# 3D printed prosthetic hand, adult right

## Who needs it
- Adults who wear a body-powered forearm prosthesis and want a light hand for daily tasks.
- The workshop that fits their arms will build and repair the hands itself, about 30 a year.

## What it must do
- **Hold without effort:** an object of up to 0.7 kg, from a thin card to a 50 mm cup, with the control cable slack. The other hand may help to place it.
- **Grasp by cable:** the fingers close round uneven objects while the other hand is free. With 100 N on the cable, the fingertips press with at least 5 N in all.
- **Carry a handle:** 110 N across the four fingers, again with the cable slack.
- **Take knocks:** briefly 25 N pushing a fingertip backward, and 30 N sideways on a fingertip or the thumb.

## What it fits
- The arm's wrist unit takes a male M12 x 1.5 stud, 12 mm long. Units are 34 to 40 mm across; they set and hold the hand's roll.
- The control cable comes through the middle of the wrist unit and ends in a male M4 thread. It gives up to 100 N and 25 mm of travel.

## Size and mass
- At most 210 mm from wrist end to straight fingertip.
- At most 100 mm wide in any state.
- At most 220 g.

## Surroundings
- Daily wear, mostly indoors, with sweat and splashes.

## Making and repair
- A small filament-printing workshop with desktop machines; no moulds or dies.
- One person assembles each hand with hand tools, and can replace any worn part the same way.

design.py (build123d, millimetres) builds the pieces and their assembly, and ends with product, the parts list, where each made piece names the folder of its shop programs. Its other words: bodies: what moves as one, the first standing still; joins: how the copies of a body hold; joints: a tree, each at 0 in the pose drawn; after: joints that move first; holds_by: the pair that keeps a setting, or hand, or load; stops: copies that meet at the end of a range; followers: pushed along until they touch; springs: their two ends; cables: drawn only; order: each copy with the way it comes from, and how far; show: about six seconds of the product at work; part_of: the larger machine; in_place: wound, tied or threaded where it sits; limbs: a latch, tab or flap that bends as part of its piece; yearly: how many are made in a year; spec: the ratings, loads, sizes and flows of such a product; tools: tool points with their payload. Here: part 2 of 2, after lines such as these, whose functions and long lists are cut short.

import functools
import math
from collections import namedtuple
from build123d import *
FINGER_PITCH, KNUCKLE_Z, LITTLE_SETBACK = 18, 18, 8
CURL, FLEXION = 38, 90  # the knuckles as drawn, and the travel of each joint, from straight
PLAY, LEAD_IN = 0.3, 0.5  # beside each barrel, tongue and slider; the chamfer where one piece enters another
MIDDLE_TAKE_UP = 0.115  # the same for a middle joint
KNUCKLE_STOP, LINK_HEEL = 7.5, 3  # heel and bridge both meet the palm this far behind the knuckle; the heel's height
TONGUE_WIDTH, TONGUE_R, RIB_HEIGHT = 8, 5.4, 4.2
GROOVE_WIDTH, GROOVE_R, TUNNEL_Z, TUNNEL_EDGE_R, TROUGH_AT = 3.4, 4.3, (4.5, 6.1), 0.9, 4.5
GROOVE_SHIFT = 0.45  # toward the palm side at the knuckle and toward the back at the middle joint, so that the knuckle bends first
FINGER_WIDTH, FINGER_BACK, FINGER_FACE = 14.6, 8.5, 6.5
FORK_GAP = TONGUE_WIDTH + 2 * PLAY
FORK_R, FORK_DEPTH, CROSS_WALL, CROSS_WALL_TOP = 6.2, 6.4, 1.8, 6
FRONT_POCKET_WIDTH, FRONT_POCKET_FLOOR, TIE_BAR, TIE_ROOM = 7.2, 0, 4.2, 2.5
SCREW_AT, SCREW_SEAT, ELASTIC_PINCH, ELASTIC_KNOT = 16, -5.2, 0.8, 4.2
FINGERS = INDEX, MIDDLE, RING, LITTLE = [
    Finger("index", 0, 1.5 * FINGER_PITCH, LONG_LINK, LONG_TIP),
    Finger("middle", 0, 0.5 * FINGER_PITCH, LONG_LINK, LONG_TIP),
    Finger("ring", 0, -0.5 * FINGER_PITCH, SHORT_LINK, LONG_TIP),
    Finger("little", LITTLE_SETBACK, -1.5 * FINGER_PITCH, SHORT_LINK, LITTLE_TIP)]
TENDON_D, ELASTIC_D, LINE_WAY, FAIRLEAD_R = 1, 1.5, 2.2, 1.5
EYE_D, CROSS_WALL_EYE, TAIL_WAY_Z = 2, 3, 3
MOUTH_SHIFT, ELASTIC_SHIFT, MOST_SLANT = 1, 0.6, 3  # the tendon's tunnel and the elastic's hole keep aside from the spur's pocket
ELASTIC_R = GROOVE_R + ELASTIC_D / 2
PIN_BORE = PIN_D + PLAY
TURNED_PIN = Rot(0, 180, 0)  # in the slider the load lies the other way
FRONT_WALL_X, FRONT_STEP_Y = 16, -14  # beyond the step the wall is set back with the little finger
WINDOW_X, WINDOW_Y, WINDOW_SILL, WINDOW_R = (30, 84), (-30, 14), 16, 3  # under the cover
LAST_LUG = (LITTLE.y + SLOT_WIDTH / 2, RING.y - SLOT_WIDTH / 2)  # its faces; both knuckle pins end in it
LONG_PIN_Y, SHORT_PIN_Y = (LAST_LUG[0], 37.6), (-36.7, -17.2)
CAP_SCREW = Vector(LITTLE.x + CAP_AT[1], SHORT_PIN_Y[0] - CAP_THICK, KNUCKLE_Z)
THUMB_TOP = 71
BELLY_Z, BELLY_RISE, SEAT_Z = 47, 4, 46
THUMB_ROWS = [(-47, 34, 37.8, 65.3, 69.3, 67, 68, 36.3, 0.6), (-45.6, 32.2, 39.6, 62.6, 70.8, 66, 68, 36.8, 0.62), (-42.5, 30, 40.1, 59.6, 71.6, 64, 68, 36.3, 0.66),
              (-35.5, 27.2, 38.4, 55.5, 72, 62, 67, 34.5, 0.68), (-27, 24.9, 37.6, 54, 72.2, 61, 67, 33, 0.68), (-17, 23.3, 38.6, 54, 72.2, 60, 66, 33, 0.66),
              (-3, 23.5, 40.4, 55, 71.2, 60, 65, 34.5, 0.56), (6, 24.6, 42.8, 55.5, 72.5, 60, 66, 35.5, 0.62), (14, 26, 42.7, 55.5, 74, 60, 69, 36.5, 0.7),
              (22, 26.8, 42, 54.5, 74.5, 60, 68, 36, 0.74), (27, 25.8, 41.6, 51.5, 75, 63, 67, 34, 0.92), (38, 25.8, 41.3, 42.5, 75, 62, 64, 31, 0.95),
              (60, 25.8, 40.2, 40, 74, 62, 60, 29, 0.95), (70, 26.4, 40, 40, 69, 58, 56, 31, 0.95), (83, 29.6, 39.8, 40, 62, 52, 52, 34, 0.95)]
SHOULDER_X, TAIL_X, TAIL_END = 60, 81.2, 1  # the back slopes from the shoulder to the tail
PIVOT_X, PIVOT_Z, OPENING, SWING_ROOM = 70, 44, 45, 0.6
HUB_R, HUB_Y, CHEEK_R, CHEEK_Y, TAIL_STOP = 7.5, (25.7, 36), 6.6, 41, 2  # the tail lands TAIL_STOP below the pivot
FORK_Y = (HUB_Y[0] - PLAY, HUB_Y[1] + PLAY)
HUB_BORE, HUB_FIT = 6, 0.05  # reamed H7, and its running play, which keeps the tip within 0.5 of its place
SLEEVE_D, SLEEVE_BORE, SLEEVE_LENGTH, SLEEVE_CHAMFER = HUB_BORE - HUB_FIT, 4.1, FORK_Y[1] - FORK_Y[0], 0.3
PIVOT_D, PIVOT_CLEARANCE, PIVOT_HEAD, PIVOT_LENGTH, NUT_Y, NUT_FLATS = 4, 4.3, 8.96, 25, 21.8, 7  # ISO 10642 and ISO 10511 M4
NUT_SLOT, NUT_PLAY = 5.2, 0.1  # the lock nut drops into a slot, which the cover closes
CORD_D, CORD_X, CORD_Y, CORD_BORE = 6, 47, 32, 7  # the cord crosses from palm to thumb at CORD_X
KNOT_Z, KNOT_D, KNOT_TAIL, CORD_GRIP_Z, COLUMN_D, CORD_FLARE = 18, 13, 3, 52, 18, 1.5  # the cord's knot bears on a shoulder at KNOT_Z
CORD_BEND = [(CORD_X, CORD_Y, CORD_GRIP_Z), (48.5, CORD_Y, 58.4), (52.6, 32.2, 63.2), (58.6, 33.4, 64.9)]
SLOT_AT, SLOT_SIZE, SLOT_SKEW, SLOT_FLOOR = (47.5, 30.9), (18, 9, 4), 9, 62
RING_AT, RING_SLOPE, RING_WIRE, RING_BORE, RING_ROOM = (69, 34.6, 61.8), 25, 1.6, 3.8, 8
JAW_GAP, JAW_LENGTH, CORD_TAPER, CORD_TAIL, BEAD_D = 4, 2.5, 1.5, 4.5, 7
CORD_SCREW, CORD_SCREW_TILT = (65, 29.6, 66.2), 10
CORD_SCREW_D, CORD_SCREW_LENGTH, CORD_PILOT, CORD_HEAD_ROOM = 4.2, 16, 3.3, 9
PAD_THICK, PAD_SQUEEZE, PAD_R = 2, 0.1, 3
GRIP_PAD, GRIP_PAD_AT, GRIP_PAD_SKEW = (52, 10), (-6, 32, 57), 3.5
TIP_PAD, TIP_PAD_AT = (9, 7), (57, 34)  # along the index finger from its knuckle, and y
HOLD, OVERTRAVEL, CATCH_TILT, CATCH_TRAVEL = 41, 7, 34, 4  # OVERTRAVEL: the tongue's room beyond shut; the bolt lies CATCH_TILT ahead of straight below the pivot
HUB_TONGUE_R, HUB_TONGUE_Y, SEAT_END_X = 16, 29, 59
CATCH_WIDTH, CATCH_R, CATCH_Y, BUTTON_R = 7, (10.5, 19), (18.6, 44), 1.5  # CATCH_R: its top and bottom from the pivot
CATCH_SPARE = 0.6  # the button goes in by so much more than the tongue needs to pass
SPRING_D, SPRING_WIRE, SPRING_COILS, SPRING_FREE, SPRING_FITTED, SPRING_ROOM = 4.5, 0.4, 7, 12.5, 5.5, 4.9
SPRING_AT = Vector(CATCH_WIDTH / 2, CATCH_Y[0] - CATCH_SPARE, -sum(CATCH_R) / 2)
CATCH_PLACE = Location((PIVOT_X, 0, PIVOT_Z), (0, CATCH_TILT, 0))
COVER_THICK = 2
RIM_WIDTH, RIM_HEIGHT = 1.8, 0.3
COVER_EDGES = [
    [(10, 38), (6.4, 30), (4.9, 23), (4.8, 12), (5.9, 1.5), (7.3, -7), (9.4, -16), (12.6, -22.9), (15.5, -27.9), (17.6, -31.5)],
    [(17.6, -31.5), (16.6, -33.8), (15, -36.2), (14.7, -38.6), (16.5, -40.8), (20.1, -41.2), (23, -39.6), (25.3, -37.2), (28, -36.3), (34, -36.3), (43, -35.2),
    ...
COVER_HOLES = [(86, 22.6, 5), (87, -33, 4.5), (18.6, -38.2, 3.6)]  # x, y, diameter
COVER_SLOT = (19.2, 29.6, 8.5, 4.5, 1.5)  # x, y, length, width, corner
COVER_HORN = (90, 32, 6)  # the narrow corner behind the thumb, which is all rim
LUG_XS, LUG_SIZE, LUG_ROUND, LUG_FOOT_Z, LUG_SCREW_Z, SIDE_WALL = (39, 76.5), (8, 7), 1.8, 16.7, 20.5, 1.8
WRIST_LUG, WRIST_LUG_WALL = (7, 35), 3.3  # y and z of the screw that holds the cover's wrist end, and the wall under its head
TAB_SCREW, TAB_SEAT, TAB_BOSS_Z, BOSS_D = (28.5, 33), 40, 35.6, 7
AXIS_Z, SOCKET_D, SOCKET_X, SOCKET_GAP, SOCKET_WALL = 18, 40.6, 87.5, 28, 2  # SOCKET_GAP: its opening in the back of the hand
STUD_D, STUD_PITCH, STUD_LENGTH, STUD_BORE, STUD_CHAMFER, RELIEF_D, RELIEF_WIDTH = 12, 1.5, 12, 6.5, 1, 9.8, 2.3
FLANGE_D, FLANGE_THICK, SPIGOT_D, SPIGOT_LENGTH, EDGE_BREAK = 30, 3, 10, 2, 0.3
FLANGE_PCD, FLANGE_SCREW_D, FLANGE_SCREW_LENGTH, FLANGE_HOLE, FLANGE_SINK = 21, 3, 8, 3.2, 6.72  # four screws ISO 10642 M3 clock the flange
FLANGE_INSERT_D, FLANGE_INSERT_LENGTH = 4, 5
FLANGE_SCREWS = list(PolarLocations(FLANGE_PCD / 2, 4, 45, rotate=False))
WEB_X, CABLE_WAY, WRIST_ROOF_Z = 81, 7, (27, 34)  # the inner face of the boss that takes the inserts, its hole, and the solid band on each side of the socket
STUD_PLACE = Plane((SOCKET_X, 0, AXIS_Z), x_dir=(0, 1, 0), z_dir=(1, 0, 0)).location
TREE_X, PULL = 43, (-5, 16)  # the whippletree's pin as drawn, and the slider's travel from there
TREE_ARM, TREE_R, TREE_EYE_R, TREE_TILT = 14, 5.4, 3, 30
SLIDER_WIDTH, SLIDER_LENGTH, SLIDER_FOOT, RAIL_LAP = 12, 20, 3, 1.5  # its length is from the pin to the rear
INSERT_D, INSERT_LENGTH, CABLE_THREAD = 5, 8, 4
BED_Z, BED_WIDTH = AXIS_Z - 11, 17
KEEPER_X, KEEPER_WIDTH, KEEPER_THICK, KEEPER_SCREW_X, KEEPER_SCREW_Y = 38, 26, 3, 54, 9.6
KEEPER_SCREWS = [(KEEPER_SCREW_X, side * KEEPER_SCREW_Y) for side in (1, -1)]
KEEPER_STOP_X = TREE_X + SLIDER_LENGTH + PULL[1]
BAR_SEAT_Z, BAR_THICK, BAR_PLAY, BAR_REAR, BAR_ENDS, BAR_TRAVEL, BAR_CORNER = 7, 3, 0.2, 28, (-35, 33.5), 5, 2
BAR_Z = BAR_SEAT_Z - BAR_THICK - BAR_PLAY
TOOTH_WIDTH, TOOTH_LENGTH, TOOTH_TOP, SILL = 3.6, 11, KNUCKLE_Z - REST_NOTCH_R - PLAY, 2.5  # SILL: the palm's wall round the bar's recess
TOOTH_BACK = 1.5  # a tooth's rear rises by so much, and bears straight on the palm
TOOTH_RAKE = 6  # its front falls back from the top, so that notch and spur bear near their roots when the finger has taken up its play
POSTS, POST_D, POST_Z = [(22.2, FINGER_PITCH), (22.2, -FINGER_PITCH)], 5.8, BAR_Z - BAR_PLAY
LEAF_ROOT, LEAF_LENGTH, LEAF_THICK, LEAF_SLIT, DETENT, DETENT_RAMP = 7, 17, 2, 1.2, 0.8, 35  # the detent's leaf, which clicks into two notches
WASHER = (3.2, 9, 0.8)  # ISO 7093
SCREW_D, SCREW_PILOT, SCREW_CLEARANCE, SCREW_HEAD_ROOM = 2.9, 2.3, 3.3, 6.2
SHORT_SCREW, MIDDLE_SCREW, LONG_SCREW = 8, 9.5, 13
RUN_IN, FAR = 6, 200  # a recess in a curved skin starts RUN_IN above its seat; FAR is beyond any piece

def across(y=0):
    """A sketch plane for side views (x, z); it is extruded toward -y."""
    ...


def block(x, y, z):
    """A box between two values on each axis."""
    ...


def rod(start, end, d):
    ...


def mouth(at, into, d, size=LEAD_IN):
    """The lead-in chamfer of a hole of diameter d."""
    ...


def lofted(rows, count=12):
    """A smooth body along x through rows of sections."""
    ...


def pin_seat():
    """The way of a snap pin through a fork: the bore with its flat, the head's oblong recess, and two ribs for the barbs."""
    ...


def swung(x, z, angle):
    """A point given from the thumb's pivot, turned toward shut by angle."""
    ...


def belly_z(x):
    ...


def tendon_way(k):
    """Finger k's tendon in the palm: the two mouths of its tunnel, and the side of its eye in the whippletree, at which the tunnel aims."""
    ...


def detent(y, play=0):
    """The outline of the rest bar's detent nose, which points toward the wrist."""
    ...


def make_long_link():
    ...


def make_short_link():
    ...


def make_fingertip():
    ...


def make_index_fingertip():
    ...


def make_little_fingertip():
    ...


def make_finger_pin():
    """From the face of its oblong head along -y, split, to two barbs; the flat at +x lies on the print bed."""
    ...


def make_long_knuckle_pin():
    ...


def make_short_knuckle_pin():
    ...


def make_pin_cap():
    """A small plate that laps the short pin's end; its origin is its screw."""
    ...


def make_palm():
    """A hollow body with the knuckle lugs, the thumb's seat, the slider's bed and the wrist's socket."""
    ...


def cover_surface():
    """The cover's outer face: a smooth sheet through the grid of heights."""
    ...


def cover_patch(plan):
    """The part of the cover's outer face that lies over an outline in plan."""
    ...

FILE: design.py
def make_cover():
    """A thin curved sheet over the palm's window, with a low rim, three corner tabs and a cut-out round the thumb."""
    with BuildSketch() as outline:
        with BuildLine():
            for edge in COVER_EDGES:
                Spline(*edge)
        make_face()
    with BuildSketch() as field:
        add(Face(outline.face().outer_wire().offset_2d(-RIM_WIDTH)))
        with Locations(COVER_HORN[:2]):
            Circle(COVER_HORN[2] / 2, mode=Mode.SUBTRACT)
        for x, y, d in COVER_HOLES:  # the rim runs round each eyelet too
            with Locations((x, y)):
                Circle(d / 2 + RIM_WIDTH, mode=Mode.SUBTRACT)
    under = Solid.extrude(cover_surface().moved(Pos(0, 0, -COVER_THICK / 2)), (0, 0, -FAR))
    with BuildPart() as part:
        thicken(cover_patch(outline.face()).moved(Pos(0, 0, RIM_HEIGHT)), amount=COVER_THICK + RIM_HEIGHT, normal_override=(0, 0, -1))
        add(Solid.extrude(cover_patch(field.faces().sort_by(SortBy.AREA)[-1]), (0, 0, 2 * RIM_HEIGHT)), mode=Mode.SUBTRACT)
        for x, y, d in COVER_HOLES:
            point, normal = cover_surface().find_intersection_points(Axis((x, y, 0), (0, 0, 1)))[0]
            add(rod(point - normal * 2 * COVER_THICK, point + normal * 2 * COVER_THICK, d), mode=Mode.SUBTRACT)
        with BuildSketch():
            with Locations(COVER_SLOT[:2]):
                RectangleRounded(*COVER_SLOT[2:])
        extrude(amount=FAR, mode=Mode.SUBTRACT)
        # Two lugs inside the palm's side wall, one inside its wrist, and a boss under the tab that the thumb hides
        for x in LUG_XS:
            lug = block((x - LUG_SIZE[0] / 2, x + LUG_SIZE[0] / 2), (WINDOW_Y[0], WINDOW_Y[0] + LUG_SIZE[1]), (LUG_FOOT_Z, FAR))
            add(lug.fillet(LUG_ROUND, lug.faces().sort_by(Axis.Y)[-1].edges()) & under)
            add(rod((x, WINDOW_Y[0], LUG_SCREW_Z), (x, WINDOW_Y[0] + LUG_SIZE[1], LUG_SCREW_Z), SCREW_PILOT), mode=Mode.SUBTRACT)
        (y, z), (width, depth) = WRIST_LUG, LUG_SIZE
        lug = block((WINDOW_X[1] - depth, WINDOW_X[1]), (y - width / 2, y + width / 2), (z + LUG_FOOT_Z - LUG_SCREW_Z, FAR))
        add(lug.fillet(LUG_ROUND, lug.faces().sort_by(Axis.X)[0].edges()) & under)
        add(rod((WINDOW_X[1], y, z), (WINDOW_X[1] - depth, y, z), SCREW_PILOT), mode=Mode.SUBTRACT)
        add(rod((*TAB_SCREW, TAB_BOSS_Z), (*TAB_SCREW, FAR), BOSS_D + 0.2) & under)
        with Locations((*TAB_SCREW, TAB_SEAT + RUN_IN)):
            CounterBoreHole(SCREW_CLEARANCE / 2, SCREW_HEAD_ROOM / 2 - 0.1, RUN_IN, LONG_SCREW)
    return part.part


# ---------------------------------------------------------------- thumb

def cord_screw_place():
    return Location(CORD_SCREW, (0, CORD_SCREW_TILT, 0))


def ring_plane():
    """The hog ring's middle plane; its z runs along the cord toward the tail, its x across the thumb."""
    slope = math.radians(RING_SLOPE)
    return Plane(RING_AT, x_dir=(0, 1, 0), z_dir=(math.cos(slope), 0, -math.sin(slope)))


def tip_pad_plane():
    """The flat for the tip's pad, which lies parallel to the index finger's face; its z points at the finger."""
    ahead, y = TIP_PAD_AT
    return Plane(Location((0, y, KNUCKLE_Z), (0, CURL, 0)) * Location((-ahead, 0, FINGER_FACE + PAD_THICK - PAD_SQUEEZE), (180, 0, 0)))


def grip_pad_plane():
    """The flat for the long pad; its z points at the palm."""
    return Plane(Location(GRIP_PAD_AT, (180, 0, -GRIP_PAD_SKEW)))


def cord_bend(d):
    """The cord's way through the thumb, from where it leaves the upright bore to where it narrows before the jaws."""
    end = ring_plane().offset(-RING_WIRE / 2 - JAW_LENGTH - CORD_TAPER)
    with BuildPart() as bend:
        with BuildLine():
            Spline(*CORD_BEND, end.origin, tangents=((0, 0, 1), end.z_dir))
        with BuildSketch(Plane(CORD_BEND[0])):
            Circle(d / 2)
        sweep()
    return bend.part


def make_thumb():
    """One rigid lever: a rounded, hooked pad that runs into a square shank with the cord's slot, the hub and the tail."""
    tail = swung((TAIL_X - PIVOT_X - TAIL_STOP * math.sin(math.radians(OPENING))) / math.cos(math.radians(OPENING)), -TAIL_STOP, OPENING)
    with BuildPart() as part:
        add(lofted(THUMB_ROWS, 40))
        # Side profile: the flat back, the belly over the seat, and the tail that lands on the wrist band
        with BuildSketch(across()):
            Polygon((-FAR, belly_z(-FAR)), (PIVOT_X, BELLY_Z), swung(CHEEK_R - 1, -TAIL_STOP, OPENING), tail, (TAIL_X, tail[1] + TAIL_END), (SHOULDER_X, THUMB_TOP), (-FAR, THUMB_TOP), align=None)
        extrude(amount=FAR, dir=(0, 1, 0), mode=Mode.INTERSECT)
        # Hub, its tongue with the step for the catch, and the recess for the palm's outer cheek
        with BuildSketch(across(HUB_Y[1])):
            with Locations((PIVOT_X, PIVOT_Z)):
                Circle(HUB_TONGUE_R)
                Rectangle(2 * HUB_R, FAR, align=(Align.CENTER, Align.MAX), mode=Mode.INTERSECT)
        extrude(amount=HUB_Y[1] - HUB_TONGUE_Y)
        add(Location((PIVOT_X, 0, PIVOT_Z), (0, CATCH_TILT - HOLD, 0)) * block((0, FAR), (-FAR, HUB_TONGUE_Y + CATCH_TRAVEL), (-FAR, SWING_ROOM - CATCH_R[0])), mode=Mode.SUBTRACT)
        add(rod((PIVOT_X, HUB_Y[0], PIVOT_Z), (PIVOT_X, HUB_Y[1], PIVOT_Z), 2 * HUB_R))
        add(block((PIVOT_X - HUB_R, PIVOT_X), (HUB_Y[0] + 1, HUB_Y[1]), (PIVOT_Z, PIVOT_Z + HUB_R)))
        add(rod((PIVOT_X, HUB_Y[1], PIVOT_Z), (PIVOT_X, FAR, PIVOT_Z), 2 * (CHEEK_R + SWING_ROOM)), mode=Mode.SUBTRACT)
        add(rod((PIVOT_X, 0, PIVOT_Z), (PIVOT_X, FAR, PIVOT_Z), HUB_BORE), mode=Mode.SUBTRACT)
        # The flats for the pads
        with BuildSketch(grip_pad_plane()):
            with Locations((GRIP_PAD[0] / 2 + PLAY, 0)):
                Rectangle(FAR, FAR, align=(Align.MAX, Align.CENTER))
        extrude(amount=RUN_IN, mode=Mode.SUBTRACT)
        split(bisect_by=tip_pad_plane(), keep=Keep.BOTTOM)
        # The cord rises through a curved bore, turns over in the slot, and passes under the head of its screw and between two jaws
        add(rod((CORD_X, CORD_Y, 0), CORD_BEND[0], CORD_BORE), mode=Mode.SUBTRACT)
        add(cord_bend(CORD_BORE), mode=Mode.SUBTRACT)
        with Locations((CORD_X, CORD_Y, belly_z(CORD_X + CORD_BORE))):
            Cone(CORD_BORE / 2 + CORD_FLARE, CORD_BORE / 2 - 0.5, 2 * CORD_FLARE, align=(Align.CENTER, Align.CENTER, Align.MIN), mode=Mode.SUBTRACT)
        with BuildSketch(Plane.XY.offset(SLOT_FLOOR)):
            with Locations(Location(SLOT_AT, SLOT_SKEW)):
                RectangleRounded(*SLOT_SIZE, align=(Align.MIN, Align.CENTER))
        extrude(amount=FAR, mode=Mode.SUBTRACT)
        for length, width in ((-JAW_LENGTH - RUN_IN, JAW_GAP), (RING_WIRE + CORD_TAIL + LEAD_IN, RING_ROOM)):
            with BuildSketch(ring_plane().offset(-RING_WIRE / 2)):
                SlotCenterPoint((0, RUN_IN), (0, 0), width)
            extrude(amount=length, mode=Mode.SUBTRACT)
        with BuildSketch(ring_plane().offset(-RING_WIRE / 2 - JAW_LENGTH - CORD_TAPER)):
            Circle(CORD_BORE / 2)
        extrude(amount=CORD_TAPER, taper=45, mode=Mode.SUBTRACT)
        with BuildSketch(Plane(cord_screw_place())):
            SlotCenterPoint((0, -RUN_IN), (0, 0), CORD_HEAD_ROOM)
        extrude(amount=RUN_IN, mode=Mode.SUBTRACT)
        with Locations(cord_screw_place()):
            Hole(CORD_PILOT / 2, CORD_SCREW_LENGTH + 1)
    return part.part


def make_sleeve():
    """The brass bush on which the thumb turns; the pivot screw clamps it between the cheeks."""
    with BuildPart() as part:
        Cylinder(SLEEVE_D / 2, SLEEVE_LENGTH, align=(Align.CENTER, Align.CENTER, Align.MIN))
        chamfer(part.edges().filter_by(GeomType.CIRCLE), SLEEVE_CHAMFER)
        Hole(SLEEVE_BORE / 2)
    return part.part


def make_thumb_catch():
    """A square bolt along y, notched for the thumb's tongue, with a button at its outer end and the spring's room in the inner; its origin is on the thumb's axis."""
    with BuildPart() as part:
        add(block((0, CATCH_WIDTH), CATCH_Y, (-CATCH_R[1], -CATCH_R[0])))
        fillet(part.faces().sort_by(Axis.Y)[-1].edges(), BUTTON_R)
        chamfer(part.faces().sort_by(Axis.Y)[0].edges(), PLAY)
        add(block((-FAR, FAR), (HUB_TONGUE_Y, FORK_Y[1] + CATCH_SPARE), (-HUB_TONGUE_R - LEAD_IN, 0)), mode=Mode.SUBTRACT)
        add(rod(SPRING_AT, SPRING_AT + (0, SPRING_FITTED, 0), SPRING_ROOM), mode=Mode.SUBTRACT)
    return part.part


def make_catch_spring():
    """As fitted it presses with 3.2 N, and with 1.4 N when the catch holds the thumb."""
    with BuildPart() as part:
        Cylinder(SPRING_D / 2, SPRING_FITTED, align=(Align.CENTER, Align.CENTER, Align.MIN))
        Hole(SPRING_D / 2 - SPRING_WIRE)
    return part.part


def rubber_pad(length, width):
    """Cut from sheet, and glued to its flat"""
    with BuildPart() as part:
        with BuildSketch():
            RectangleRounded(length, width, PAD_R)
        extrude(amount=PAD_THICK)
    return part.part


def make_grip_pad():
    return rubber_pad(*GRIP_PAD)


def make_tip_pad():
    return rubber_pad(*TIP_PAD)


def make_thumb_cord():
    """The working length of the shock cord as fitted, with its stopper knot drawn as a ball"""
    with BuildPart() as part:
        Cylinder(CORD_D / 2, CORD_GRIP_Z - KNOT_Z, align=(Align.CENTER, Align.CENTER, Align.MIN))
        with Locations((0, 0, -math.sqrt(KNOT_D ** 2 - CORD_BORE ** 2) / 2)):
            Sphere(KNOT_D / 2)
            Cylinder(CORD_D / 2, KNOT_D / 2 + KNOT_TAIL, align=(Align.CENTER, Align.CENTER, Align.MAX))
    return part.part


def make_thumb_cord_end():
    """The end of the same cord, which lies in the thumb and moves with it: the bend, the waist between jaws and ring, and the tail."""
    waist, end = -RING_WIRE / 2 - JAW_LENGTH, RING_WIRE / 2 + CORD_TAIL
    with BuildPart() as tail:
        with BuildSketch(Plane.XZ):
            Polygon((0, waist - CORD_TAPER), (CORD_D / 2, waist - CORD_TAPER), (RING_BORE / 2, waist), (RING_BORE / 2, RING_WIRE / 4), (CORD_D / 2, CORD_TAPER),
                    (CORD_D / 2, end - CORD_TAPER), (BEAD_D / 2, end - 1), (BEAD_D / 2, end - LEAD_IN), (CORD_D / 2, end), (0, end), align=None)
        revolve(axis=Axis.Z)
    with BuildPart() as part:
        add(cord_bend(CORD_D))
        add(ring_plane() * tail.part)
    return part.part


def make_hog_ring():
    with BuildPart() as part:
        Torus((RING_BORE + RING_WIRE) / 2, RING_WIRE / 2)
    return part.part


# ---------------------------------------------------------------- wrist stud, finger drive and rest bar

def make_wrist_stud():
    """A flange with a spigot for the palm and a hollow threaded stud, along z from the flange's seat. The wrist unit bears on the flange, not on the print."""
    relief, end = FLANGE_THICK + RELIEF_WIDTH, FLANGE_THICK + STUD_LENGTH
    with BuildPart() as part:
        with BuildSketch(Plane.XZ) as profile:
            Polygon((0, -SPIGOT_LENGTH), (SPIGOT_D / 2, -SPIGOT_LENGTH), (SPIGOT_D / 2, 0), (FLANGE_D / 2, 0), (FLANGE_D / 2, FLANGE_THICK), (RELIEF_D / 2, FLANGE_THICK),
                    (RELIEF_D / 2, relief), (STUD_D / 2, relief), (STUD_D / 2, end - STUD_CHAMFER), (STUD_D / 2 - STUD_CHAMFER, end), (0, end), align=None)
            chamfer(profile.vertices().group_by(Axis.X)[-1] + profile.vertices().group_by(Axis.Y)[0].sort_by(Axis.X)[-1:], EDGE_BREAK)
        revolve(axis=Axis.Z)
        with Locations((0, 0, end)):
            CounterSinkHole(STUD_BORE / 2, STUD_BORE / 2 + LEAD_IN, None, 90)
        add(mouth((0, 0, -SPIGOT_LENGTH), (0, 0, 1), STUD_BORE), mode=Mode.SUBTRACT)
        with Locations((0, 0, FLANGE_THICK)):
            with Locations(*FLANGE_SCREWS):
                CounterSinkHole(FLANGE_HOLE / 2, FLANGE_SINK / 2, FLANGE_THICK, 90)
    return part.part


def make_whippletree():
    """A balance beam on the slider's pin. One line runs from index to middle finger through one end, and one from ring to little finger through the other."""
    with BuildPart() as part:
        with BuildSketch():
            SlotCenterToCenter(2 * TREE_ARM, 2 * TREE_R, rotation=90)
            Rectangle(TREE_R, 2 * (TREE_ARM + TREE_R), align=(Align.MAX, Align.CENTER))
        extrude(amount=TONGUE_WIDTH / 2, both=True)
        chamfer(part.edges().filter_by(Axis.Z, reverse=True), LEAD_IN)
        Hole(PIN_BORE / 2)
        add([mouth((0, 0, side * TONGUE_WIDTH / 2), (0, 0, -side), PIN_BORE) for side in (1, -1)], mode=Mode.SUBTRACT)
        for y in (TREE_ARM, -TREE_ARM):
            with BuildLine():
                turn = ThreePointArc((0, y - TREE_EYE_R), (TREE_EYE_R, y), (0, y + TREE_EYE_R))
                for end in (turn @ 0, turn @ 1):
                    Line(end, end - (2 * TREE_R, 0))
            with BuildSketch(Plane.YZ.offset(-2 * TREE_R)):
                with Locations((y - TREE_EYE_R, 0)):
                    Circle(LINE_WAY / 2)
            sweep(mode=Mode.SUBTRACT)
            add([mouth((-TREE_R, y + side * TREE_EYE_R, 0), (1, 0, 0), LINE_WAY, PLAY) for side in (1, -1)], mode=Mode.SUBTRACT)
    return part.part


def make_slider():
    """A fork for the whippletree, on a foot with a groove in each side; the cable's insert sits in its rear. Its pin lies along y, as in a finger."""
    tilt, half, bed = math.radians(TREE_TILT), SLIDER_WIDTH / 2, BED_Z - AXIS_Z
    floor = (TREE_R + half * math.sin(tilt)) / math.cos(tilt)  # its edges stop the whippletree
    with BuildPart() as part:
        with BuildSketch(across(FINGER_WIDTH / 2)):
            Circle(half)
            Rectangle(SLIDER_LENGTH, SLIDER_WIDTH, align=(Align.MIN, Align.CENTER))
        extrude(amount=FINGER_WIDTH / 2 - bed + SLIDER_FOOT + PLAY)
        add(block((-half, 0), (bed - SLIDER_FOOT - PLAY, bed - PLAY), (-half, half)))
        add(block((-FAR, floor), (-FORK_GAP / 2, FORK_GAP / 2), (-FAR, FAR)), mode=Mode.SUBTRACT)
        for side in (1, -1):
            add(block((-FAR, FAR), (bed - PLAY, bed + KEEPER_THICK + PLAY), (side * (half - RAIL_LAP - PLAY), side * FAR)), mode=Mode.SUBTRACT)
        add(TURNED_PIN * pin_seat(), mode=Mode.SUBTRACT)
        add(rod((0, -FINGER_WIDTH / 2, 0), (0, -FAR, 0), PIN_BORE), mode=Mode.SUBTRACT)
        with Locations(Plane.YZ.offset(SLIDER_LENGTH)):
            CounterBoreHole(CABLE_THREAD / 2 + NUT_PLAY, INSERT_D / 2, INSERT_LENGTH + 1, SLIDER_LENGTH - floor)
    return part.part


def make_keeper():
    """Two rails for the slider's grooves, and a cross piece that stops the slider."""
    with BuildPart() as part:
        with BuildSketch(Plane.XY.offset(BED_Z)) as plan:
            with Locations((KEEPER_X, 0)):
                Rectangle(WEB_X - KEEPER_X, BED_WIDTH, align=(Align.MIN, Align.CENTER))
            with Locations((KEEPER_SCREW_X, 0)):
                SlotOverall(KEEPER_WIDTH, BOSS_D + 2 * RAIL_LAP, rotation=90)
            with Locations((KEEPER_STOP_X, 0)):
                Rectangle(FAR, SLIDER_WIDTH - 2 * RAIL_LAP, align=(Align.MAX, Align.CENTER), mode=Mode.SUBTRACT)
            chamfer(plan.vertices().group_by(Axis.X)[0], LEAD_IN)
            with Locations(*KEEPER_SCREWS):
                Circle(SCREW_CLEARANCE / 2, mode=Mode.SUBTRACT)
        extrude(amount=KEEPER_THICK)
    return part.part

def make_rest_bar():
    """A flat slide with a tooth for each finger, two slots for its posts, and a detent leaf in its rear edge."""
    front, nose, step = KNUCKLE_STOP - LEAD_IN, LEAF_ROOT - LEAF_LENGTH, sum(LAST_LUG) / 2
    leaf_end = detent(nose)[0][1] - LEAD_IN
    with BuildPart() as part:
        with BuildSketch(Plane.XY.offset(BAR_Z)) as plan:
            Polygon((front, BAR_ENDS[1]), (front, step), (front + LITTLE_SETBACK, step), (front + LITTLE_SETBACK, BAR_ENDS[0]), (BAR_REAR, BAR_ENDS[0]), (BAR_REAR, BAR_ENDS[1]), align=None)
            fillet(plan.vertices().group_by(Axis.Y)[0] + plan.vertices().group_by(Axis.X)[-1].sort_by(Axis.Y)[-1:], BAR_CORNER)
            Polygon(*detent(nose), align=None)
            with Locations(*[(x, y - BAR_TRAVEL / 2) for x, y in POSTS]):
                SlotCenterToCenter(BAR_TRAVEL - 2 * PLAY, POST_D + 2 * PLAY, rotation=90, mode=Mode.SUBTRACT)
            with Locations((BAR_REAR - LEAF_THICK, leaf_end - LEAF_SLIT)):
                RectangleRounded(LEAF_SLIT, LEAF_ROOT - leaf_end + LEAF_SLIT, LEAD_IN, align=(Align.MAX, Align.MIN), mode=Mode.SUBTRACT)
            with Locations((BAR_REAR - LEAF_THICK - LEAF_SLIT / 2, leaf_end)):
                Rectangle(FAR, LEAF_SLIT, align=(Align.MIN, Align.MAX), mode=Mode.SUBTRACT)
        extrude(amount=BAR_THICK)
        places = [(finger.x, finger.y + FINGER_PITCH / 2 - BAR_TRAVEL) for finger in FINGERS]
        with BuildSketch(Plane.XY.offset(BAR_Z)) as teeth:
            with Locations(*places):
                Rectangle(TOOTH_LENGTH, TOOTH_WIDTH, align=(Align.MIN, Align.CENTER))
            chamfer([face.vertices().group_by(Axis.X)[0].sort_by(Axis.Y)[0] for face in teeth.faces()], LEAD_IN)
        extrude(amount=TOOTH_TOP - BAR_Z)
        for x, y in places:
            with BuildSketch(across(y)):
                with Locations((x + TOOTH_LENGTH, TOOTH_TOP)):
                    Polygon((0, 0), (0, TOOTH_BACK), (-LEAD_IN, TOOTH_BACK), (-LEAD_IN - TOOTH_BACK, 0), align=None)
            extrude(amount=TOOTH_WIDTH / 2, both=True)
            with BuildSketch(across(y)):
                with Locations(Location((x, TOOTH_TOP), TOOTH_RAKE)):
                    Rectangle(TOOTH_LENGTH, TOOTH_LENGTH, align=Align.MAX)
            extrude(amount=TOOTH_WIDTH / 2, both=True, mode=Mode.SUBTRACT)
    return part.part


# ---------------------------------------------------------------- standard parts

def make_tapping_screw(d, length):
    """Pan head with a cross recess, and a cone point."""
    head, high, point = 0.95 * d, 0.83 * d, 0.8 * d
    with BuildPart() as part:
        with BuildSketch(Plane.XZ):
            with BuildLine():
                Polyline((0.62 * d, high), (0, high), (0, -length), (0.1 * d, -length), (d / 2, point - length), (d / 2, 0), (head, 0), (head, 0.48 * d))
                RadiusArc((head, 0.48 * d), (0.62 * d, high), -0.6 * d)
            make_face()
        revolve(axis=Axis.Z)
        for angle in (0, 90):
            with BuildSketch(Plane.XZ.rotated((0, 0, angle))):
                Polygon((-0.15 * d, 0.25 * d), (0.15 * d, 0.25 * d), (0.55 * d, high), (-0.55 * d, high), align=None)
            extrude(amount=0.11 * d, both=True, mode=Mode.SUBTRACT)
    return part.part


def make_countersunk_screw(d, length, head, key):
    """ISO 10642, with its hexagon socket."""
    with BuildPart() as part:
        with BuildSketch(Plane.XZ):
            Polygon((0, 0), (0, -length), (0.4 * d, -length), (d / 2, 0.1 * d - length), (d / 2, (d - head) / 2), (head / 2, 0), align=None)
        revolve(axis=Axis.Z)
        with BuildSketch():
            RegularPolygon(key / 2, 6, major_radius=False)
        extrude(amount=-0.4 * d, mode=Mode.SUBTRACT)
    return part.part


def make_lock_nut():
    with BuildPart() as part:
        with BuildSketch():
            RegularPolygon(NUT_FLATS / 2, 6, major_radius=False)
        extrude(amount=3.2)
        with Locations((0, 0, 3.2)):
            Cone(3.3, 2.8, 1.8, align=(Align.CENTER, Align.CENTER, Align.MIN))
        Hole(2)
    return part.part


def make_ring(bore, outside, thick):
    """A washer, or the plain shape of an insert."""
    with BuildPart() as part:
        Cylinder(outside / 2, thick, align=(Align.CENTER, Align.CENTER, Align.MAX))
        Hole(bore / 2)
    return part.part


# ---------------------------------------------------------------- assembly

KNUCKLES = [Location((finger.x, finger.y, KNUCKLE_Z), (0, CURL, 0)) for finger in FINGERS]
MIDDLE_JOINTS = [place * Pos(-finger.link.length, 0, 0) for place, finger in zip(KNUCKLES, FINGERS)]

if __name__ == "__main__":
    long_link, short_link, tip, finger_pin = make_long_link(), make_short_link(), make_fingertip(), make_finger_pin()
    short_screw, middle_screw, long_screw = (make_tapping_screw(SCREW_D, length) for length in (SHORT_SCREW, MIDDLE_SCREW, LONG_SCREW))
    washer, flange_insert = make_ring(*WASHER), make_ring(FLANGE_SCREW_D, FLANGE_INSERT_D, FLANGE_INSERT_LENGTH)
    flange_screw = make_countersunk_screw(FLANGE_SCREW_D, FLANGE_SCREW_LENGTH, FLANGE_SINK, 2)
    on_back = Location((-SCREW_AT, 0, SCREW_SEAT), (180, 0, 0))
    on_slider = Location((TREE_X, 0, AXIS_Z), (90, 0, 0))
    assembly = Compound(children=[
        Location() * make_palm(),  # Palm-1
        Location() * make_cover(),  # Cover-1
        Location() * make_thumb(),  # Thumb-1
        grip_pad_plane().location * make_grip_pad(),  # Grip pad-1
        tip_pad_plane().location * make_tip_pad(),  # Tip pad-1
        *[place * long_link for place in KNUCKLES[:2]],  # Long link
        *[place * short_link for place in KNUCKLES[2:]],  # Short link
        MIDDLE_JOINTS[0] * make_index_fingertip(),  # Index fingertip-1
        *[place * tip for place in MIDDLE_JOINTS[1:3]],  # Fingertip
        MIDDLE_JOINTS[3] * make_little_fingertip(),  # Little fingertip-1
        *[place * Pos(0, FINGER_WIDTH / 2, 0) * finger_pin for place in (*MIDDLE_JOINTS, on_slider * TURNED_PIN)],  # Finger pin
        Location((0, LONG_PIN_Y[0], KNUCKLE_Z), (-90, 0, 0)) * make_long_knuckle_pin(),  # Long knuckle pin-1
        Location((LITTLE.x, SHORT_PIN_Y[0], KNUCKLE_Z), (-90, 0, 0)) * make_short_knuckle_pin(),  # Short knuckle pin-1
        Location(CAP_SCREW, (90, 0, 0)) * make_pin_cap(),  # Pin cap-1
        Location(CAP_SCREW, (90, 0, 0)) * short_screw,  # Pin screw-1
        MIDDLE_JOINTS[0] * on_back * short_screw,  # Black elastic screw-1
        *[place * on_back * short_screw for place in MIDDLE_JOINTS[1:]],  # Elastic screw
        Location() * make_rest_bar(),  # Rest bar-1
        *[Location((x, y, POST_Z)) * washer for x, y in POSTS],  # Bar washer
        *[Location((x, y, POST_Z - WASHER[2]), (180, 0, 0)) * middle_screw for x, y in POSTS],  # Bar screw
        Location((TREE_X, 0, AXIS_Z)) * make_whippletree(),  # Whippletree-1
        on_slider * make_slider(),  # Slider-1
        Location((TREE_X + SLIDER_LENGTH, 0, AXIS_Z), (0, 90, 0)) * make_ring(CABLE_THREAD, INSERT_D, INSERT_LENGTH),  # Cable insert-1
        Location() * make_keeper(),  # Keeper-1
        *[Location((x, y, BED_Z + KEEPER_THICK)) * short_screw for x, y in KEEPER_SCREWS],  # Keeper screw
        STUD_PLACE * make_wrist_stud(),  # Wrist stud-1
        *[STUD_PLACE * place * flange_insert for place in FLANGE_SCREWS],  # Flange insert
        *[STUD_PLACE * place * Pos(0, 0, FLANGE_THICK) * flange_screw for place in FLANGE_SCREWS],  # Flange screw
        *[Location((x, WINDOW_Y[0] - SIDE_WALL, LUG_SCREW_Z), (90, 0, 0)) * short_screw for x in LUG_XS],  # Side screw
        Location((WINDOW_X[1] + WRIST_LUG_WALL, *WRIST_LUG), (0, 90, 0)) * middle_screw,  # Wrist screw-1
        Location((*TAB_SCREW, TAB_SEAT)) * long_screw,  # Tab screw-1
        Location((PIVOT_X, FORK_Y[0], PIVOT_Z), (-90, 0, 0)) * make_sleeve(),  # Sleeve-1
        Location((PIVOT_X, CHEEK_Y, PIVOT_Z), (-90, 0, 0)) * make_countersunk_screw(PIVOT_D, PIVOT_LENGTH, PIVOT_HEAD, 2.5),  # Pivot screw-1
        Location((PIVOT_X, NUT_Y, PIVOT_Z), (90, 0, 90)) * make_lock_nut(),  # Lock nut-1
        CATCH_PLACE * make_thumb_catch(),  # Thumb catch-1
        CATCH_PLACE * Location(SPRING_AT, (-90, 0, 0)) * make_catch_spring(),  # Catch spring-1
        Location((CORD_X, CORD_Y, KNOT_Z)) * make_thumb_cord(),  # Thumb cord-1
        Location() * make_thumb_cord_end(),  # Thumb cord end-1
        ring_plane().location * make_hog_ring(),  # Hog ring-1
        cord_screw_place() * make_tapping_screw(CORD_SCREW_D, CORD_SCREW_LENGTH),  # Cord screw-1
    ])

TAN = "#d8b088 plastic"
LINKS = ["Long link-1", "Long link-2", "Short link-1", "Short link-2"]
TIPS = ["Index fingertip-1", "Fingertip-1", "Fingertip-2", "Little fingertip-1"]
ELASTIC_SCREWS = ["Black elastic screw-1", "Elastic screw-1", "Elastic screw-2", "Elastic screw-3"]
INSERTS, STUD_SCREWS = ([f"{name}-{k + 1}" for k in range(len(FLANGE_SCREWS))] for name in ("Flange insert", "Flange screw"))
NAMES = [finger.name for finger in FINGERS]
X, Y, Z = [1, 0, 0], [0, 1, 0], [0, 0, 1]


def on(place, x, z):
    """A point of a finger segment's middle plane, in the hand's frame."""
    return list((place * Pos(x, 0, z)).position)


def along(place, x, z):
    """A direction in a finger segment's middle plane, in the hand's frame."""
    return list((Vector(on(place, x, z)) - place.position).normalized())


def tendon(k):
    """From the tie bar in the fingertip to the whippletree's eye."""
    name, _, _, (length, bridge, *_), outer = FINGERS[k]
    first, second = KNUCKLES[k], MIDDLE_JOINTS[k]
    front, rear, eye = tendon_way(k)
    way, height = (rear - front).normalized(), sum(TUNNEL_Z) / 2
    return [
        [f"{name} tip", on(second, -outer.rear_pocket + 0.3, FINGER_FACE - TIE_BAR / 2), along(second, 1, -0.06)],
        [f"{name} tip", on(second, -FORK_DEPTH - CROSS_WALL / 2, CROSS_WALL_EYE + 0.4), along(second, 1, 0)],
        [f"{name} link", on(first, -length + 2, GROOVE_R - GROOVE_SHIFT + 0.7), along(first, 1, 0.06)],
        [f"{name} link", on(first, -bridge[1], height), along(first, 1, 0)],
        [f"{name} link", on(first, -bridge[0], height), along(first, 1, 0)],
        ["palm", list(front + way * FAIRLEAD_R), list(way)],
        ["palm", list(rear), list(way)],
        ["whippletree", list(eye - (TREE_R, 0, 0)), X],
        ["whippletree", list(eye), X]]


def tendon_loop(k):
    """One line for fingers k and k + 1, which slides through its eye in the whippletree; it is listed without its two knots"""
    turn = ["whippletree", [TREE_X + TREE_EYE_R, math.copysign(TREE_ARM, FINGERS[k].y), AXIS_Z], [0, -1, 0]]
    back = [[body, at, [-v for v in way]] for body, at, way in reversed(tendon(k + 1))]
    return {"d": TENDON_D, "finish": "#d8c0a0 fabric", "through": [*tendon(k), turn, *back]}


def elastic(k):
    """From the screw in the fingertip's back, over both joints, to its knot inside the palm."""
    name, x, y, (length, *_), _ = FINGERS[k]
    first, second = KNUCKLES[k], MIDDLE_JOINTS[k]
    return {"d": ELASTIC_D, "finish": "#d8c8a8 rubber", "through": [
        [f"{name} tip", on(second, -SCREW_AT + SCREW_HEAD_ROOM / 2, SCREW_SEAT - 0.1), along(second, 1, 0)],
        [f"{name} tip", on(second, -FORK_DEPTH - 1, SCREW_SEAT - 0.2), along(second, 1, 0)],
        [f"{name} link", on(first, -length + 1, -ELASTIC_R - GROOVE_SHIFT - 0.1), along(first, 1, 0)],
        [f"{name} link", on(first, -1, GROOVE_SHIFT - ELASTIC_R - 0.1), along(first, 1, 0)],
        ["palm", [x + KNUCKLE_STOP, y - ELASTIC_SHIFT, KNUCKLE_Z - ELASTIC_R], X],
        ["palm", [x + FRONT_WALL_X, y - ELASTIC_SHIFT, KNUCKLE_Z - ELASTIC_R], X]]}


def made(name, material="PLA", finish=TAN):
    return {"folder": name.lower().replace(" ", "_"), "material": material, "finish": finish}


def finger_steps(k):
    """Finger k is built aside and set between its lugs."""
    return [{"group": NAMES[k], "steps": [
        {"put": [TIPS[k]]},
        {"put": [ELASTIC_SCREWS[k]], "from": along(KNUCKLES[k], 0, -1), "travel": 15},
        {"put": [LINKS[k]], "from": along(KNUCKLES[k], 1, 0), "travel": 20},
        {"put": [f"Finger pin-{k + 1}"], "from": Y, "travel": 20}]},
        {"put": [f"@{NAMES[k]}"], "from": along(KNUCKLES[k], -1, 0), "travel": 30}]


def pose(knuckles, middles=(0, 0, 0, 0)):
    """The fingers at these flexions from straight, with slider and whippletree where the tendons' lengths put them."""
    drawn = [(knuckle - CURL) * finger.link.take_up + middle * MIDDLE_TAKE_UP for finger, knuckle, middle in zip(FINGERS, knuckles, middles)]
    ends = sum(drawn[:2]) / 2, sum(drawn[2:]) / 2
    return {"pull": sum(ends) / 2, "whippletree": math.degrees(math.asin((ends[1] - ends[0]) / (2 * TREE_ARM))),
            **{f"{name} knuckle": knuckle - CURL for name, knuckle in zip(NAMES, knuckles)}, **{f"{name} middle joint": middle for name, middle in zip(NAMES, middles)}}


THUMB_FIRST = {"index": {"thumb": OPENING}}  # the index finger is the shut thumb's fixed jaw; it closes once the thumb is on its catch
SPRING_ENDS = [list((CATCH_PLACE * Pos(SPRING_AT + (0, length, 0))).position) for length in (0, SPRING_FITTED)]

product = {
    "name": "3D printed prosthetic hand with a sprung thumb",
    "yearly": 30,
    "part_of": "body-powered forearm prosthesis",  # socket, wrist unit, harness and control cable are fitted to the wearer and belong to the arm
    "pieces": {
        **{name: made(name) for name in ("Palm", "Cover", "Thumb", "Long link", "Short link", "Index fingertip", "Fingertip", "Little fingertip", "Finger pin",
                                         "Pin cap", "Whippletree", "Slider", "Keeper", "Rest bar", "Thumb catch")},
        **{name: made(name, "stainless steel 304", "steel") for name in ("Long knuckle pin", "Short knuckle pin", "Catch spring")},
        "Wrist stud": {**made("Wrist stud", "aluminium 7075-T6", "anodised aluminium"), "threads": [
            {"male": True, "d": STUD_D, "pitch": STUD_PITCH, "from": [0, 0, FLANGE_THICK + RELIEF_WIDTH], "to": [0, 0, FLANGE_THICK + STUD_LENGTH]}]},
        **{name: made(name, "rubber NBR", "#c8a078 rubber") for name in ("Grip pad", "Tip pad")},
        "Sleeve": made("Sleeve", "brass C360", "brass"),
        "Elastic screw": {"bought": f"TAPPING {SCREW_D}x{SHORT_SCREW}"},
        "Black elastic screw": {"bought": f"TAPPING {SCREW_D}x{SHORT_SCREW}", "finish": "blackened steel"},
        **{name: {"bought": f"TAPPING {SCREW_D}x{SHORT_SCREW}"} for name in ("Side screw", "Pin screw", "Keeper screw")},
        "Tab screw": {"bought": f"TAPPING {SCREW_D}x{LONG_SCREW}"},
        **{name: {"bought": f"TAPPING {SCREW_D}x{MIDDLE_SCREW}"} for name in ("Wrist screw", "Bar screw")},
        "Bar washer": {"bought": "large washer ISO 7093 size 3, 3.2 x 9 x 0.8", "material": "mild steel S235", "finish": "zinc steel", "grams": 0.35},
        "Cord screw": {"bought": f"TAPPING {CORD_SCREW_D}x{CORD_SCREW_LENGTH}", "finish": "blackened steel"},
        "Pivot screw": {"bought": f"ISO10642 M{PIVOT_D}x{PIVOT_LENGTH}"},
        "Lock nut": {"bought": "ISO10511 M4"},
        "Flange screw": {"bought": f"ISO10642 M{FLANGE_SCREW_D}x{FLANGE_SCREW_LENGTH}", "finish": "zinc steel"},
        "Flange insert": {"bought": f"INSERT M{FLANGE_SCREW_D}x{FLANGE_INSERT_LENGTH}"},
        "Cable insert": {"bought": f"INSERT M{CABLE_THREAD}x{INSERT_LENGTH}"},
        # One cord, listed as the length that stretches and the end that moves with the thumb; all of it stretches up to the jaws
        "Thumb cord": {"bought": "braided shock cord 6 mm, 65 N at 40% stretch", "material": "rubber", "finish": "#6f6a42 fabric", "grams": 1.8},
        "Thumb cord end": {"bought": "braided shock cord 6 mm, 65 N at 40% stretch", "material": "rubber", "finish": "#6f6a42 fabric", "grams": 0.9},
        "Hog ring": {"bought": "hog ring for 6 mm shock cord", "material": "stainless steel 304", "finish": "steel", "grams": 0.27},
    },
    "bodies": {
        "palm": ["Palm-1"],
        "thumb": ["Thumb-1", "Grip pad-1", "Tip pad-1", "Cord screw-1", "Thumb cord end-1", "Hog ring-1"],
        **{f"{name} link": [LINKS[k]] for k, name in enumerate(NAMES)},
        **{f"{name} tip": [TIPS[k], f"Finger pin-{k + 1}", ELASTIC_SCREWS[k]] for k, name in enumerate(NAMES)},
        "slider": ["Slider-1", "Cable insert-1", "Finger pin-5"],
        "whippletree": ["Whippletree-1"],
        "rest bar": ["Rest bar-1"],
        "thumb catch": ["Thumb catch-1"],
    },
    "joins": [*[[f"Finger pin-{k + 1}", fork, "snap"] for k, fork in enumerate((*TIPS, "Slider-1"))],
              *[[insert, "Palm-1", "press"] for insert in INSERTS],
              ["Cable insert-1", "Slider-1", "press"], ["Hog ring-1", "Thumb cord end-1", "crimp"],
              ["Grip pad-1", "Thumb-1", "glue"], ["Tip pad-1", "Thumb-1", "glue"]],
    # The control cable draws the slider ("pull"), and the tendons close all four fingers: each knuckle first, then its middle joint.
    # The whippletree lets each finger stop on the work while the rest go on, so no finger has a fixed ratio to the pull: its travel is
    # the mean of the four tendons' take-ups, as pose() has it. Once the cable is slack, the elastics open the fingers to their stops.
    "joints": [
        {"name": "thumb", "type": "hinge", "on": "palm", "moves": "thumb", "at": [PIVOT_X, CORD_Y, PIVOT_Z], "axis": Y, "range": [0, OPENING]},
        {"name": "thumb catch", "type": "slide", "on": "palm", "moves": "thumb catch", "at": SPRING_ENDS[1], "axis": Y, "range": [-CATCH_SPARE, CATCH_TRAVEL],
         "after": {"thumb": OPENING}},
        {"name": "pull", "type": "slide", "on": "palm", "moves": "slider", "at": [TREE_X + SLIDER_LENGTH / 2, 0, BED_Z], "axis": X, "range": list(PULL)},
        {"name": "whippletree", "type": "hinge", "on": "slider", "moves": "whippletree", "at": [TREE_X, 0, AXIS_Z], "axis": Z, "range": [-TREE_TILT, TREE_TILT]},
        {"name": "rest bar", "type": "slide", "on": "palm", "moves": "rest bar", "at": [POSTS[0][0], 0, BAR_Z + BAR_THICK / 2], "axis": Y, "range": [0, BAR_TRAVEL],
         "holds_by": ["Rest bar-1", "Palm-1"]},
        *[{"name": f"{name} knuckle", "type": "hinge", "on": "palm", "moves": f"{name} link", "at": on(KNUCKLES[k], 0, 0), "axis": Y,
           "range": [-CURL, FLEXION - CURL], "holds_by": ["Rest bar-1", LINKS[k]], "after": {"rest bar": BAR_TRAVEL, **THUMB_FIRST.get(name, {})}} for k, name in enumerate(NAMES)],
        *[{"name": f"{name} middle joint", "type": "hinge", "on": f"{name} link", "moves": f"{name} tip", "at": on(MIDDLE_JOINTS[k], 0, 0), "axis": Y,
           "range": [0, FLEXION], "holds_by": "hand", "after": THUMB_FIRST.get(name, {})} for k, name in enumerate(NAMES)],
    ],
    "limbs": [{"name": "detent", "of": "Rest bar-1", "at": [BAR_REAR - LEAF_THICK / 2, LEAF_ROOT, BAR_Z], "axis": [0, 0, -1], "range": [0, 3.5],
               "box": [[BAR_REAR - LEAF_THICK - LEAF_SLIT / 2, LEAF_ROOT - LEAF_LENGTH - SILL, BAR_Z - 1], [BAR_REAR + SILL, LEAF_ROOT - 1, BAR_SEAT_Z]]}],
    "followers": [{"joint": "detent", "between": ["detent", "Palm-1"], "toward": -1}],
    "stops": [
        {"joint": "thumb", "at": 0, "between": ["Tip pad-1", TIPS[0]]}, {"joint": "thumb", "at": OPENING, "between": ["Thumb-1", "Palm-1"]},
        {"joint": "thumb catch", "at": -CATCH_SPARE, "between": ["Thumb catch-1", "Palm-1"]}, {"joint": "thumb catch", "at": CATCH_TRAVEL, "between": ["Thumb catch-1", "Thumb-1"]},
        {"joint": "pull", "at": PULL[0], "between": ["Slider-1", "Palm-1"]}, {"joint": "pull", "at": PULL[1], "between": ["Slider-1", "Keeper-1"]},
        *[{"joint": "whippletree", "at": at, "between": ["Whippletree-1", "Slider-1"]} for at in (-TREE_TILT, TREE_TILT)],
        *[{"joint": "rest bar", "at": at, "between": ["Rest bar-1", "Palm-1"]} for at in (0, BAR_TRAVEL)],
        *[{"joint": f"{name} knuckle", "at": at, "between": [LINKS[k], "Palm-1"]} for k, name in enumerate(NAMES) for at in (-CURL, FLEXION - CURL)],
        *[{"joint": f"{name} middle joint", "at": at, "between": [TIPS[k], LINKS[k]]} for k, name in enumerate(NAMES) for at in (0, FLEXION)],
    ],
    "springs": [{"copy": "Thumb cord-1", "from": ["palm", [CORD_X, CORD_Y, KNOT_Z]], "to": ["thumb", [CORD_X, CORD_Y, CORD_GRIP_Z]]},
                {"copy": "Catch spring-1", "from": ["palm", SPRING_ENDS[0]], "to": ["thumb catch", SPRING_ENDS[1]]}],
    # The hand has no electrics. Its lines are two tendon loops of braided polyethylene (890 N) and four return elastics (3.5 N)
    # 100 N on the control cable gives 25 N in each tendon. That closes the fingers; what pulls them open is borne by the rest bar and the stops.
    "cables": [*[tendon_loop(k) for k in (0, 2)], *[elastic(k) for k in range(4)]],
    "tools": [{"on": "Thumb-1", "at": [-10, CORD_Y, 54], "payload_kg": 0.7}],
    # The three long fingers are set on their pin first; the little finger then shuts it in. Tendons and elastics are strung before the cover goes on.
    # The hog ring is crimped on the slack cord, which is then threaded from above, drawn tight from the back and knotted there.
    "order": [
        {"put": ["Palm-1"]},
        {"put": INSERTS, "from": X, "travel": 20},
        {"put": ["Wrist stud-1"], "from": X, "travel": 20},
        {"put": STUD_SCREWS, "from": X, "travel": 20},
        {"put": ["Rest bar-1"], "from": [0, 0, -1], "travel": 20},
        {"put": ["Bar washer-1", "Bar washer-2"], "from": [0, 0, -1], "travel": 10},
        {"put": ["Bar screw-1", "Bar screw-2"], "from": [0, 0, -1], "travel": 20},
        *finger_steps(2), *finger_steps(1), *finger_steps(0),
        {"put": ["Long knuckle pin-1"], "from": [0, -1, 0], "travel": 80},
        *finger_steps(3),
        {"put": ["Short knuckle pin-1"], "from": [0, -1, 0], "travel": 30},
        {"put": ["Pin cap-1"], "from": [0, -1, 0], "travel": 10},
        {"put": ["Pin screw-1"], "from": [0, -1, 0], "travel": 15},
        {"group": "drive", "steps": [
            {"put": ["Slider-1"]},
            {"put": ["Cable insert-1"], "from": X, "travel": 15},
            {"put": ["Whippletree-1"], "from": [-1, 0, 0], "travel": 20},
            {"put": ["Finger pin-5"], "from": Z, "travel": 20},
            {"put": ["Keeper-1"], "from": X, "travel": 30}]},
        {"put": ["@drive"], "path": [[0, 0, 5], [0, -7, 0], [0, 0, 55]]},
        {"put": ["Keeper screw-1", "Keeper screw-2"], "from": Z, "travel": 45},
        {"put": ["Lock nut-1"], "from": Z, "travel": 20},
        {"put": ["Cover-1"], "from": Z, "travel": 60},
        {"put": ["Side screw-1", "Side screw-2"], "from": [0, -1, 0], "travel": 20},
        {"put": ["Wrist screw-1"], "from": X, "travel": 25},
        {"put": ["Tab screw-1"], "from": Z, "travel": 25},
        {"group": "catch", "steps": [{"put": ["Thumb catch-1"]}, {"put": ["Catch spring-1"], "from": [0, -1, 0], "travel": 12}]},
        {"put": ["@catch"], "from": Y, "travel": 30},
        {"group": "thumb", "steps": [{"put": ["Thumb-1"]}, {"put": ["Sleeve-1"], "from": Y, "travel": 20},
                                     {"put": ["Grip pad-1"], "from": [0, 0, -1], "travel": 15}, {"put": ["Tip pad-1"], "from": along(KNUCKLES[0], 0, -1), "travel": 15}]},
        {"put": ["@thumb"], "from": Z, "travel": 40},
        {"put": ["Pivot screw-1"], "from": Y, "travel": 30},
        {"put": ["Thumb cord-1", "Thumb cord end-1"], "in_place": "threaded"},
        {"put": ["Hog ring-1"], "in_place": "opened"},
        {"put": ["Cord screw-1"], "from": along(cord_screw_place(), 0, 1), "travel": 25},
    ],
    # The thumb is pushed open onto its catch, the hand opens flat, and one pull closes all four fingers. The bar locks the fist, which stays
    # a hook when the cable goes slack. Then the fingers are locked at rest, and the thumb is let off its catch and pinches.
    "show": [
        {"move": {"thumb": OPENING, "rest bar": BAR_TRAVEL}, "seconds": 0.6},
        {"move": {"thumb catch": CATCH_TRAVEL}, "seconds": 0.2},
        {"move": {"thumb": HOLD, **pose([0] * 4)}, "seconds": 0.6},
        {"move": pose([FLEXION] * 4), "seconds": 0.9},
        {"move": pose([FLEXION] * 4, (10, 55, 55, 60)), "seconds": 0.7},
        {"move": {"rest bar": 0}, "seconds": 0.3},
        {"move": pose([FLEXION] * 4), "seconds": 0.6},
        {"move": {"rest bar": BAR_TRAVEL}, "seconds": 0.3},
        {"move": pose([CURL] * 4), "seconds": 0.7},
        {"move": {"thumb": OPENING, "rest bar": 0}, "seconds": 0.3},
        {"move": {"thumb catch": 0}, "seconds": 0.2},
        {"move": {"thumb": 0}, "seconds": 0.7},
    ],
    # The mass is an estimate. A finger briefly bears 25 N backward and, like the thumb, 30 N sideways at its pad.
    # With the hand flat, the 25 N put about 200 N on a heel and its steel pin.
    # The fist's pull of 110 N on a bar goes into the rest bar's teeth, by the notches at CURL or the spurs at FLEXION;
    # it is listed as a quarter on one finger as drawn
    "spec": {"grams": 170, "mates": [["Wrist stud-1", f"M{STUD_D}x{STUD_PITCH}"], ["Cable insert-1", f"M{CABLE_THREAD}"]], "loads": [
        *[{"on": TIPS[k], "newtons": newtons, "way": way, "at": on(MIDDLE_JOINTS[k], -FINGERS[k].tip.hole[0], FINGER_FACE)}
          for k in (1, 3) for newtons, way in ((25, along(MIDDLE_JOINTS[k], 0, -1)), (30, [0, -1, 0]))],
        {"on": "Thumb-1", "newtons": 30, "way": Y, "at": [-35, CORD_Y, 62]},
        {"on": TIPS[2], "newtons": 110 / 4, "way": along(MIDDLE_JOINTS[2], 0, -1), "at": on(MIDDLE_JOINTS[2], -SCREW_AT, FINGER_FACE)},
        {"on": "Cable insert-1", "newtons": 100, "way": X}]},
}
